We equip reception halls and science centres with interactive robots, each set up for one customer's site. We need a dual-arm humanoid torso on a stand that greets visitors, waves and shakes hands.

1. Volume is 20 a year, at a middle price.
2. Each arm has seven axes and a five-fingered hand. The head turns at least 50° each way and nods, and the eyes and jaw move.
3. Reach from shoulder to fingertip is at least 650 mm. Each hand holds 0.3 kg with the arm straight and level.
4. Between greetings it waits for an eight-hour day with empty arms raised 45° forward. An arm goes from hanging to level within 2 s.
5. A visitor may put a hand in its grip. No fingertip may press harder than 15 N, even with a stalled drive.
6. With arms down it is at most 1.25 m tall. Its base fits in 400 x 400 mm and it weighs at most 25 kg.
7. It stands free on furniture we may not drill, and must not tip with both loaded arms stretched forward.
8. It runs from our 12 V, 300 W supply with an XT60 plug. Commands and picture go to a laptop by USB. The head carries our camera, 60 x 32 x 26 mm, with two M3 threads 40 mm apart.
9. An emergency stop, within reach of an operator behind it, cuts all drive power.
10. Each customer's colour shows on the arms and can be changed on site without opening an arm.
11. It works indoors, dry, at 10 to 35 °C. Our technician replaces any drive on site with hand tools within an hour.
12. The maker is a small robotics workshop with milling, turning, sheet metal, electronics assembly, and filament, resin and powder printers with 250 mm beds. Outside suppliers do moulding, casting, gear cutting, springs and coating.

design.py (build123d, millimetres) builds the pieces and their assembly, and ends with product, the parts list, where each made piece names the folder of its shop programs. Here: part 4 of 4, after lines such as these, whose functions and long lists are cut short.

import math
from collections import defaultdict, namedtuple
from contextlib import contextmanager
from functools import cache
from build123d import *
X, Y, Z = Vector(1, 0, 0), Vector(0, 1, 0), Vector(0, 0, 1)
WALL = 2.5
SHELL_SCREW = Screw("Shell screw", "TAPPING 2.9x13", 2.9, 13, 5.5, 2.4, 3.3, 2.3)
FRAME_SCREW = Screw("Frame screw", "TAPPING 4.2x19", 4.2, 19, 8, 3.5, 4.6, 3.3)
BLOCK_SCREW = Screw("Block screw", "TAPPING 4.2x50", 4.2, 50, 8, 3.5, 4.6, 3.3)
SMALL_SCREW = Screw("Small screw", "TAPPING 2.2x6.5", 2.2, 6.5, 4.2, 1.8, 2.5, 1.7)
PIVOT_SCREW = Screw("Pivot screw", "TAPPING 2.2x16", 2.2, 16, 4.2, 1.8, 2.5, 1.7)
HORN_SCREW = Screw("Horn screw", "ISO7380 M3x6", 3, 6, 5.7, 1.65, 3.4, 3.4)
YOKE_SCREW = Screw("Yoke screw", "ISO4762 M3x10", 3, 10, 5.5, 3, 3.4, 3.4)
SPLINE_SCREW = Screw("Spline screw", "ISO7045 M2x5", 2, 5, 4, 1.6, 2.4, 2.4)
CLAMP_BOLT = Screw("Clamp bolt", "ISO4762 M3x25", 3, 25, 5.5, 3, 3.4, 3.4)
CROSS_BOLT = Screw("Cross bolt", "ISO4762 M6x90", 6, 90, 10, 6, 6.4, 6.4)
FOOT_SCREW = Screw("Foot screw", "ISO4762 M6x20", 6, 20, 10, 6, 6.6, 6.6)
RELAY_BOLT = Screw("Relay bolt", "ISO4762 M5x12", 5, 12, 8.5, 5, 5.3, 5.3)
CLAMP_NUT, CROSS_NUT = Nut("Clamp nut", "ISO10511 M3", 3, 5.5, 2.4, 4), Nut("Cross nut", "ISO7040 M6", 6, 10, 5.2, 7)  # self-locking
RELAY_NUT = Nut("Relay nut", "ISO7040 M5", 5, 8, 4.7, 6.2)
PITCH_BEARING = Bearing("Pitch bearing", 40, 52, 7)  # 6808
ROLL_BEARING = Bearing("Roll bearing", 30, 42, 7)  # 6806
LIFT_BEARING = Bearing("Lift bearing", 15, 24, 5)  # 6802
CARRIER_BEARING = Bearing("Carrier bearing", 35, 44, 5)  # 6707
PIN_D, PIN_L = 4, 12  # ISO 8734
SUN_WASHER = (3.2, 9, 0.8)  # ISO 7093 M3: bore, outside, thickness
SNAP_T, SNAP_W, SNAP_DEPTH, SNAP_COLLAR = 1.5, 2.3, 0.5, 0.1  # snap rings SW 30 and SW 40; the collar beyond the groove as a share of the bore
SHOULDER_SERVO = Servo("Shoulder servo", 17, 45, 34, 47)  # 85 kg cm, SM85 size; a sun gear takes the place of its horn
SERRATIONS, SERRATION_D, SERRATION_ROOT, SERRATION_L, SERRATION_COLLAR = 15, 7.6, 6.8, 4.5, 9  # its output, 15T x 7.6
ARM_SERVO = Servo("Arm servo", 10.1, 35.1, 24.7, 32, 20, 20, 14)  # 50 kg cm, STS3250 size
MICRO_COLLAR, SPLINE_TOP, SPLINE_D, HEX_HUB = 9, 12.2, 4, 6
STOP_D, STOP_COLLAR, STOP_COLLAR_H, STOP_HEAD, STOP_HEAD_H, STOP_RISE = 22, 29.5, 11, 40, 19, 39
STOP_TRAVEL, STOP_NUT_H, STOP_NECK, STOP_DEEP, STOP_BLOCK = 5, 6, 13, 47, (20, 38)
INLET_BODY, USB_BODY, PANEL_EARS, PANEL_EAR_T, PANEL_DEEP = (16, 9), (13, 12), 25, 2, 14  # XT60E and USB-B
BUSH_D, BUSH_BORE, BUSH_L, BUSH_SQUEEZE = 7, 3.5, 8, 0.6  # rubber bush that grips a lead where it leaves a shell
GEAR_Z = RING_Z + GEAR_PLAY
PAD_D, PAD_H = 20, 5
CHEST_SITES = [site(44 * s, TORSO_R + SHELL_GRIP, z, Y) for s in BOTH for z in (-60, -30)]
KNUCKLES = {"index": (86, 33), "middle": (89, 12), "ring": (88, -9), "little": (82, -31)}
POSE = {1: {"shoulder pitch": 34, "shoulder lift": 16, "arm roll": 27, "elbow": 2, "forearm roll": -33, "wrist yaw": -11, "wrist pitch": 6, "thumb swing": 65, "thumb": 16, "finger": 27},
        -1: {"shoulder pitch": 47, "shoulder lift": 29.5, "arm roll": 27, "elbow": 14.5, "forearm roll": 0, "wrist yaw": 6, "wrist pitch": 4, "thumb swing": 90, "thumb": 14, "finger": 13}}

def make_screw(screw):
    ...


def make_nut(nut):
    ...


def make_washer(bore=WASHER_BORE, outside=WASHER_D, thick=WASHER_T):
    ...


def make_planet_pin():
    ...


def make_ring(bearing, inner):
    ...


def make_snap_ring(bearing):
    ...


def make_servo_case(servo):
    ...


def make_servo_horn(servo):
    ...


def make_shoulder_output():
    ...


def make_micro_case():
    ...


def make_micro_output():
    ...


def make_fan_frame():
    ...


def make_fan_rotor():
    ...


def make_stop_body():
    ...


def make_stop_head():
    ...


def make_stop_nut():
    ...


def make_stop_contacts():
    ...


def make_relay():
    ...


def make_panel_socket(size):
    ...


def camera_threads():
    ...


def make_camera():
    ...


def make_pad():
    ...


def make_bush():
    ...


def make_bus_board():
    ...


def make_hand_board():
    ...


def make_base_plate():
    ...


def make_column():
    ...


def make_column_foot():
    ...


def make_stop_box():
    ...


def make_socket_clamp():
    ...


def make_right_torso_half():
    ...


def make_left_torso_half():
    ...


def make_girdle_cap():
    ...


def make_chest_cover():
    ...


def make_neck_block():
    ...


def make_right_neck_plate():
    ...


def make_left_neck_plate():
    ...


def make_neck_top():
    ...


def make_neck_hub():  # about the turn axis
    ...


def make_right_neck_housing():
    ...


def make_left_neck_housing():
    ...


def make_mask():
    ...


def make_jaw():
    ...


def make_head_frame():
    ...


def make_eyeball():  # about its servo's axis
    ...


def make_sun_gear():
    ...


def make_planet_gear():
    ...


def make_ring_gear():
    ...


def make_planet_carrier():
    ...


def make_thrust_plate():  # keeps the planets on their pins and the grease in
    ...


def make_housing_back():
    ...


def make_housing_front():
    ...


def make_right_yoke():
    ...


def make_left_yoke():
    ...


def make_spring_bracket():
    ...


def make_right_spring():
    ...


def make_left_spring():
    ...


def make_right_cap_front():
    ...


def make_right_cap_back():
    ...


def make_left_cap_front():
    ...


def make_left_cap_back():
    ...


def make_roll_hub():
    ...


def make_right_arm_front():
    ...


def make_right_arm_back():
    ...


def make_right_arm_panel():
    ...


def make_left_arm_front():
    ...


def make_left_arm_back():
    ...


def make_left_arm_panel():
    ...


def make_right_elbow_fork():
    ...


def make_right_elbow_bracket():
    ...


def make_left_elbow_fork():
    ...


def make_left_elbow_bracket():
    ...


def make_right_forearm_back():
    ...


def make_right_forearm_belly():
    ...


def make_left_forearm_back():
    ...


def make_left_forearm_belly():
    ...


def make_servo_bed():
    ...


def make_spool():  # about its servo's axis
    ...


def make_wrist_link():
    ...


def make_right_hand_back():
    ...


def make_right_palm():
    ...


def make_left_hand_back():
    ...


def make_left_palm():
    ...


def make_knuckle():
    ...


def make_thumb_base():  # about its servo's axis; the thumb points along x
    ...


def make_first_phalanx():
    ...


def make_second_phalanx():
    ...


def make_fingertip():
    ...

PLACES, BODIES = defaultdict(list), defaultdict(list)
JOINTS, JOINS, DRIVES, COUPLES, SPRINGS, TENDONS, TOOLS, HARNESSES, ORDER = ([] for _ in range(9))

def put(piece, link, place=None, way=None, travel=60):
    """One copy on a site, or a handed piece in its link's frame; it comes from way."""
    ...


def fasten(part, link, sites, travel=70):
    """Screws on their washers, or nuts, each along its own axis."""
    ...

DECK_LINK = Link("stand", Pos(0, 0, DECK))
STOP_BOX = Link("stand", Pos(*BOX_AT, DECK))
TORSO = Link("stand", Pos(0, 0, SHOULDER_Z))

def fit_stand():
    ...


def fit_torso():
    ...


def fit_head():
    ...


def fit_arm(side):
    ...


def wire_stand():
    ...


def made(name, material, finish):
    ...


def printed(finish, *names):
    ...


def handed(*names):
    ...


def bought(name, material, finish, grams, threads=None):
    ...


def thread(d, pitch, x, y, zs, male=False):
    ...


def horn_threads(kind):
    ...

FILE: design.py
def piece_list():
    black, red = "#2c2b30 plastic", "#d8141e plastic"
    shoulder = "bus servo 85 kg cm, 12 V brushless, steel gears, 12-bit magnetic encoder, 62 x 34 x 47"
    arm = "bus servo STS3250, 50 kg cm, 12 V, steel gears 345:1, 12-bit magnetic encoder"
    micro = "micro bus servo SCS0009, 2.3 kg cm, 6 V, with potentiometer and brass hexagon hub"
    fan, stop = "axial fan 40 x 40 x 10, 12 V 1 W, cross struts", "latching emergency stop switch, 22 mm, mushroom 40, two NC contacts of 10 A"
    return {
        **made("Base plate", "mild steel S235", "black paint"),
        **made("Column", "stainless steel 304", "polished stainless steel"),
        **made("Bus board", "FR4", "green plastic"), **made("Hand board", "FR4", "green plastic"),
        **made("Right spring", "spring steel", "blackened steel"), **made("Left spring", "spring steel", "blackened steel"),
        **made("Sun gear", "alloy steel 42CrMo4", "steel"), **made("Planet gear", "alloy steel 42CrMo4", "steel"), **made("Ring gear", "alloy steel 42CrMo4", "steel"),
        **made("Planet carrier", "aluminium 7075-T6", "aluminium"), **made("Thrust plate", "spring steel", "steel"),
        **printed(red, "Column foot", "Neck block", *handed("arm panel")),
        **printed("white plastic", "Eyeball", "Spool"),
        **printed(black, "Stop box", "Socket clamp", "Girdle cap", "Chest cover", "Neck top", "Neck hub", "Mask", "Jaw", "Head frame", "Housing back", "Housing front",
                  "Spring bracket", "Roll hub", "Servo bed", "Wrist link", "Thumb base", "Knuckle", "First phalanx", "Second phalanx", "Fingertip"),
        **printed(black, *handed("torso half", "neck plate", "neck housing", "yoke", "cap front", "cap back", "arm front", "arm back", "elbow fork",
                                 "elbow bracket", "forearm back", "forearm belly", "hand back", "palm")),
        "Shoulder servo case": bought(shoulder, "aluminium", "black anodised aluminium", 205),
        "Shoulder servo output": bought(shoulder, "steel", "steel", 2.2, [thread(3, 0.5, 0, 0, (GEAR_Z + SERRATION_L, GEAR_Z + SERRATION_L - HORN_SCREW.length))]),
        "Arm servo case": bought(arm, "aluminium", "black anodised aluminium", 71),
        "Arm servo output": bought(arm, "aluminium", "aluminium", 3.5, horn_threads(ARM_SERVO)),
        "Arm servo idler": bought(arm, "aluminium", "aluminium", 3.5, horn_threads(ARM_SERVO)),
        "Micro servo case": bought(micro, "pa6, glass-filled", "#24407a plastic", 12.5),
        "Micro servo output": bought(micro, "brass", "brass", 0.7, [thread(2, 0.4, 0, 0, (SPLINE_TOP, SPLINE_TOP - 4.5))]),
        **{f"{b.piece} {ring} ring": bought(f"thin section bearing {b.bore} x {b.outer} x {b.width}, radial, {kilonewtons} kN", "bearing steel", "ground steel", g)
           for b, kilonewtons, grams in ((PITCH_BEARING, 3.4, (19, 14)), (ROLL_BEARING, 2.9, (15, 10)), (CARRIER_BEARING, 1.6, (9, 6))) for ring, g in zip(("outer", "inner"), grams)},
        "Lift bearing outer ring": {"bought": "BEARING 6802"},
        "Lift bearing inner ring": {"bought": "BEARING 6802"},
        **{f"{b.piece.split()[0]} snap ring": {**bought(f"snap ring SW {b.bore} x {SNAP_T}, a circlip without lugs", "spring steel", "blackened steel", grams), "flexible": True}
           for b, grams in ((PITCH_BEARING, 3.4), (ROLL_BEARING, 2.6))},
        "Fan frame": bought(fan, "pbt, glass-filled", "black plastic", 10),
        "Fan rotor": bought(fan, "pbt, glass-filled", "#19a7ad plastic", 7),
        "Camera": bought("USB camera 1080p, 5 V 1 W, 60 x 32 x 26", "ABS", "black plastic", 45, [thread(3, 0.5, p.X, p.Y, (0, 6)) for p in camera_threads()]),
        "Block screw": {"bought": BLOCK_SCREW.standard, "finish": "blackened steel"},
        "Washer": {"bought": "ISO7089 M6"},
        "Sun washer": bought("large or penny washer ISO7093 M3, 9 x 0.8, zinc steel", "mild steel", "zinc steel", 0.35),
        "Planet pin": bought(f"hardened dowel pin {PIN_D} m6 x {PIN_L}, steel, ISO 8734", "hardened steel, 60 HRC", "ground steel", 1.18),
        "Rubber pad": {"bought": f"FOOT {PAD_D}x{PAD_H}"},
        "Cable bush": bought(f"rubber cable bush {BUSH_BORE} x {BUSH_D + BUSH_SQUEEZE} x {BUSH_L}", "EPDM rubber", "black rubber", 0.3),
        "Power inlet": bought("XT60 panel inlet, 30 A", "pa6", "yellow plastic", 6),
        "Power relay": bought("mini ISO relay with mounting tab, 12 V coil with resistor, 40 A", "pa6", "black plastic", 36),
        "USB socket": bought("USB-B panel socket with lead", "pvc", "black plastic", 8),
        "Stop button body": bought(stop, "pa6", "yellow plastic", 14, [thread(STOP_D, 1.5, 0, 0, (-STOP_NECK, -0.5), male=True)]),
        "Stop button head": bought(stop, "pa6", "red plastic", 14),
        "Stop button nut": bought(stop, "pa6", "grey plastic", 4, [thread(STOP_D, 1.5, 0, 0, (-WALL - STOP_NUT_H, -WALL))]),
        "Stop button contacts": bought(stop, "pa6", "grey plastic", 28),
        **{part.piece: {"bought": part.standard} for part in (SHELL_SCREW, FRAME_SCREW, SMALL_SCREW, PIVOT_SCREW, HORN_SCREW, YOKE_SCREW, SPLINE_SCREW,
                                                              CLAMP_BOLT, CROSS_BOLT, FOOT_SCREW, RELAY_BOLT, CLAMP_NUT, CROSS_NUT, RELAY_NUT)},
    }


def posture(seconds, **sides):
    move = dict(sides.pop("head", {}))
    for hand_of, angles in sides.items():
        pose = POSE[1 if hand_of == "right" else -1]
        for joint, angle in angles.items():
            names = {"finger": [f"{finger} knuckle" for finger in KNUCKLES], "thumb": ["thumb knuckle"]}.get(joint, [joint])
            move.update({f"{hand_of} {name}": angle - pose[joint] for name in names})
    return {"move": move, "seconds": seconds}


def greeting():
    """It turns to a visitor, waves with the left hand, offers the right one, grips and shakes."""
    wave = {"shoulder pitch": 85, "shoulder lift": 45, "arm roll": 0, "elbow": 85, "forearm roll": -60, "wrist yaw": 18, "finger": 0, "thumb": 0, "thumb swing": 30}
    offer = {"shoulder pitch": 25, "shoulder lift": 5, "arm roll": -20, "elbow": 70, "forearm roll": 15, "wrist yaw": 0, "wrist pitch": -15, "finger": 0, "thumb": 0}
    return [
        posture(1.6, left=wave, head={"neck turn": 35, "neck nod": 12, "right eye": 15, "left eye": 15}),
        posture(0.6, left={"arm roll": 35, "wrist yaw": -18, "wrist pitch": -20}, head={"jaw": 10}),
        posture(0.6, left={"arm roll": -10, "wrist yaw": 18, "wrist pitch": 20}, head={"jaw": 0}),
        posture(1.5, left=POSE[-1], right=offer, head={"neck turn": -30, "neck nod": -12, "right eye": -15, "left eye": -15}),
        posture(0.6, right={"finger": 45, "thumb": 15, "thumb swing": 60, "elbow": 82}),
        posture(0.5, right={"elbow": 60, "wrist yaw": 10}),
        posture(1.3, right=POSE[1], head={"neck turn": 0, "neck nod": 0, "right eye": 0, "left eye": 0}),
    ]


def copies(name, piece):
    return [place * piece for place in PLACES[name]]


if __name__ == "__main__":
    fit_stand()
    fit_torso()
    wire_stand()
    fit_arm(1)
    fit_arm(-1)
    fit_head()
    put("Chest cover", TORSO, way=Y)
    fasten(SHELL_SCREW, TORSO, CHEST_SITES)

    assembly = Compound(children=[
        *copies("Base plate", make_base_plate()),  # Base plate
        *copies("Column", make_column()),  # Column
        *copies("Bus board", make_bus_board()),  # Bus board
        *copies("Hand board", make_hand_board()),  # Hand board
        *copies("Right spring", make_right_spring()),  # Right spring
        *copies("Left spring", make_left_spring()),  # Left spring
        *copies("Sun gear", make_sun_gear()),  # Sun gear
        *copies("Planet gear", make_planet_gear()),  # Planet gear
        *copies("Ring gear", make_ring_gear()),  # Ring gear
        *copies("Planet carrier", make_planet_carrier()),  # Planet carrier
        *copies("Thrust plate", make_thrust_plate()),  # Thrust plate
        *copies("Column foot", make_column_foot()),  # Column foot
        *copies("Neck block", make_neck_block()),  # Neck block
        *copies("Right arm panel", make_right_arm_panel()),  # Right arm panel
        *copies("Left arm panel", make_left_arm_panel()),  # Left arm panel
        *copies("Stop box", make_stop_box()),  # Stop box
        *copies("Socket clamp", make_socket_clamp()),  # Socket clamp
        *copies("Girdle cap", make_girdle_cap()),  # Girdle cap
        *copies("Chest cover", make_chest_cover()),  # Chest cover
        *copies("Neck top", make_neck_top()),  # Neck top
        *copies("Neck hub", make_neck_hub()),  # Neck hub
        *copies("Mask", make_mask()),  # Mask
        *copies("Jaw", make_jaw()),  # Jaw
        *copies("Head frame", make_head_frame()),  # Head frame
        *copies("Housing back", make_housing_back()),  # Housing back
        *copies("Housing front", make_housing_front()),  # Housing front
        *copies("Spring bracket", make_spring_bracket()),  # Spring bracket
        *copies("Roll hub", make_roll_hub()),  # Roll hub
        *copies("Servo bed", make_servo_bed()),  # Servo bed
        *copies("Wrist link", make_wrist_link()),  # Wrist link
        *copies("Thumb base", make_thumb_base()),  # Thumb base
        *copies("Knuckle", make_knuckle()),  # Knuckle
        *copies("First phalanx", make_first_phalanx()),  # First phalanx
        *copies("Second phalanx", make_second_phalanx()),  # Second phalanx
        *copies("Fingertip", make_fingertip()),  # Fingertip
        *copies("Eyeball", make_eyeball()),  # Eyeball
        *copies("Spool", make_spool()),  # Spool
        *copies("Right torso half", make_right_torso_half()),  # Right torso half
        *copies("Left torso half", make_left_torso_half()),  # Left torso half
        *copies("Right neck plate", make_right_neck_plate()),  # Right neck plate
        *copies("Left neck plate", make_left_neck_plate()),  # Left neck plate
        *copies("Right neck housing", make_right_neck_housing()),  # Right neck housing
        *copies("Left neck housing", make_left_neck_housing()),  # Left neck housing
        *copies("Right yoke", make_right_yoke()),  # Right yoke
        *copies("Left yoke", make_left_yoke()),  # Left yoke
        *copies("Right cap front", make_right_cap_front()),  # Right cap front
        *copies("Left cap front", make_left_cap_front()),  # Left cap front
        *copies("Right cap back", make_right_cap_back()),  # Right cap back
        *copies("Left cap back", make_left_cap_back()),  # Left cap back
        *copies("Right arm front", make_right_arm_front()),  # Right arm front
        *copies("Left arm front", make_left_arm_front()),  # Left arm front
        *copies("Right arm back", make_right_arm_back()),  # Right arm back
        *copies("Left arm back", make_left_arm_back()),  # Left arm back
        *copies("Right elbow fork", make_right_elbow_fork()),  # Right elbow fork
        *copies("Left elbow fork", make_left_elbow_fork()),  # Left elbow fork
        *copies("Right elbow bracket", make_right_elbow_bracket()),  # Right elbow bracket
        *copies("Left elbow bracket", make_left_elbow_bracket()),  # Left elbow bracket
        *copies("Right forearm back", make_right_forearm_back()),  # Right forearm back
        *copies("Left forearm back", make_left_forearm_back()),  # Left forearm back
        *copies("Right forearm belly", make_right_forearm_belly()),  # Right forearm belly
        *copies("Left forearm belly", make_left_forearm_belly()),  # Left forearm belly
        *copies("Right hand back", make_right_hand_back()),  # Right hand back
        *copies("Left hand back", make_left_hand_back()),  # Left hand back
        *copies("Right palm", make_right_palm()),  # Right palm
        *copies("Left palm", make_left_palm()),  # Left palm
        *copies("Shoulder servo case", make_servo_case(SHOULDER_SERVO)),  # Shoulder servo case
        *copies("Shoulder servo output", make_shoulder_output()),  # Shoulder servo output
        *copies("Arm servo case", make_servo_case(ARM_SERVO)),  # Arm servo case
        *copies("Arm servo output", make_servo_horn(ARM_SERVO)),  # Arm servo output
        *copies("Arm servo idler", make_servo_horn(ARM_SERVO)),  # Arm servo idler
        *copies("Micro servo case", make_micro_case()),  # Micro servo case
        *copies("Micro servo output", make_micro_output()),  # Micro servo output
        *copies("Pitch bearing outer ring", make_ring(PITCH_BEARING, inner=False)),  # Pitch bearing outer ring
        *copies("Pitch bearing inner ring", make_ring(PITCH_BEARING, inner=True)),  # Pitch bearing inner ring
        *copies("Roll bearing outer ring", make_ring(ROLL_BEARING, inner=False)),  # Roll bearing outer ring
        *copies("Roll bearing inner ring", make_ring(ROLL_BEARING, inner=True)),  # Roll bearing inner ring
        *copies("Lift bearing outer ring", make_ring(LIFT_BEARING, inner=False)),  # Lift bearing outer ring
        *copies("Lift bearing inner ring", make_ring(LIFT_BEARING, inner=True)),  # Lift bearing inner ring
        *copies("Carrier bearing outer ring", make_ring(CARRIER_BEARING, inner=False)),  # Carrier bearing outer ring
        *copies("Carrier bearing inner ring", make_ring(CARRIER_BEARING, inner=True)),  # Carrier bearing inner ring
        *copies("Planet pin", make_planet_pin()),  # Planet pin
        *copies("Pitch snap ring", make_snap_ring(PITCH_BEARING)),  # Pitch snap ring
        *copies("Roll snap ring", make_snap_ring(ROLL_BEARING)),  # Roll snap ring
        *copies("Fan frame", make_fan_frame()),  # Fan frame
        *copies("Fan rotor", make_fan_rotor()),  # Fan rotor
        *copies("Camera", make_camera()),  # Camera
        *copies("Rubber pad", make_pad()),  # Rubber pad
        *copies("Cable bush", make_bush()),  # Cable bush
        *copies("Power inlet", make_panel_socket(INLET_BODY)),  # Power inlet
        *copies("Power relay", make_relay()),  # Power relay
        *copies("USB socket", make_panel_socket(USB_BODY)),  # USB socket
        *copies("Stop button body", make_stop_body()),  # Stop button body
        *copies("Stop button head", make_stop_head()),  # Stop button head
        *copies("Stop button nut", make_stop_nut()),  # Stop button nut
        *copies("Stop button contacts", make_stop_contacts()),  # Stop button contacts
        *copies("Shell screw", make_screw(SHELL_SCREW)),  # Shell screw
        *copies("Frame screw", make_screw(FRAME_SCREW)),  # Frame screw
        *copies("Block screw", make_screw(BLOCK_SCREW)),  # Block screw
        *copies("Small screw", make_screw(SMALL_SCREW)),  # Small screw
        *copies("Pivot screw", make_screw(PIVOT_SCREW)),  # Pivot screw
        *copies("Horn screw", make_screw(HORN_SCREW)),  # Horn screw
        *copies("Yoke screw", make_screw(YOKE_SCREW)),  # Yoke screw
        *copies("Spline screw", make_screw(SPLINE_SCREW)),  # Spline screw
        *copies("Clamp bolt", make_screw(CLAMP_BOLT)),  # Clamp bolt
        *copies("Cross bolt", make_screw(CROSS_BOLT)),  # Cross bolt
        *copies("Foot screw", make_screw(FOOT_SCREW)),  # Foot screw
        *copies("Relay bolt", make_screw(RELAY_BOLT)),  # Relay bolt
        *copies("Washer", make_washer()),  # Washer
        *copies("Sun washer", make_washer(*SUN_WASHER)),  # Sun washer
        *copies("Clamp nut", make_nut(CLAMP_NUT)),  # Clamp nut
        *copies("Cross nut", make_nut(CROSS_NUT)),  # Cross nut
        *copies("Relay nut", make_nut(RELAY_NUT)),  # Relay nut
    ])

    product = {
        "name": "Dual-arm humanoid torso on a two-column stand",
        "yearly": 20,
        "pieces": piece_list(),
        "bodies": BODIES,
        "joins": JOINS,
        "joints": JOINTS,
        "couples": COUPLES,
        "drives": DRIVES,
        "tools": TOOLS,
        "springs": SPRINGS,
        "cables": TENDONS,
        "harnesses": HARNESSES,
        "order": ORDER,
        "show": greeting(),
        "spec": {"grams": 24600, "volts": 12, "watts": 300},
    }
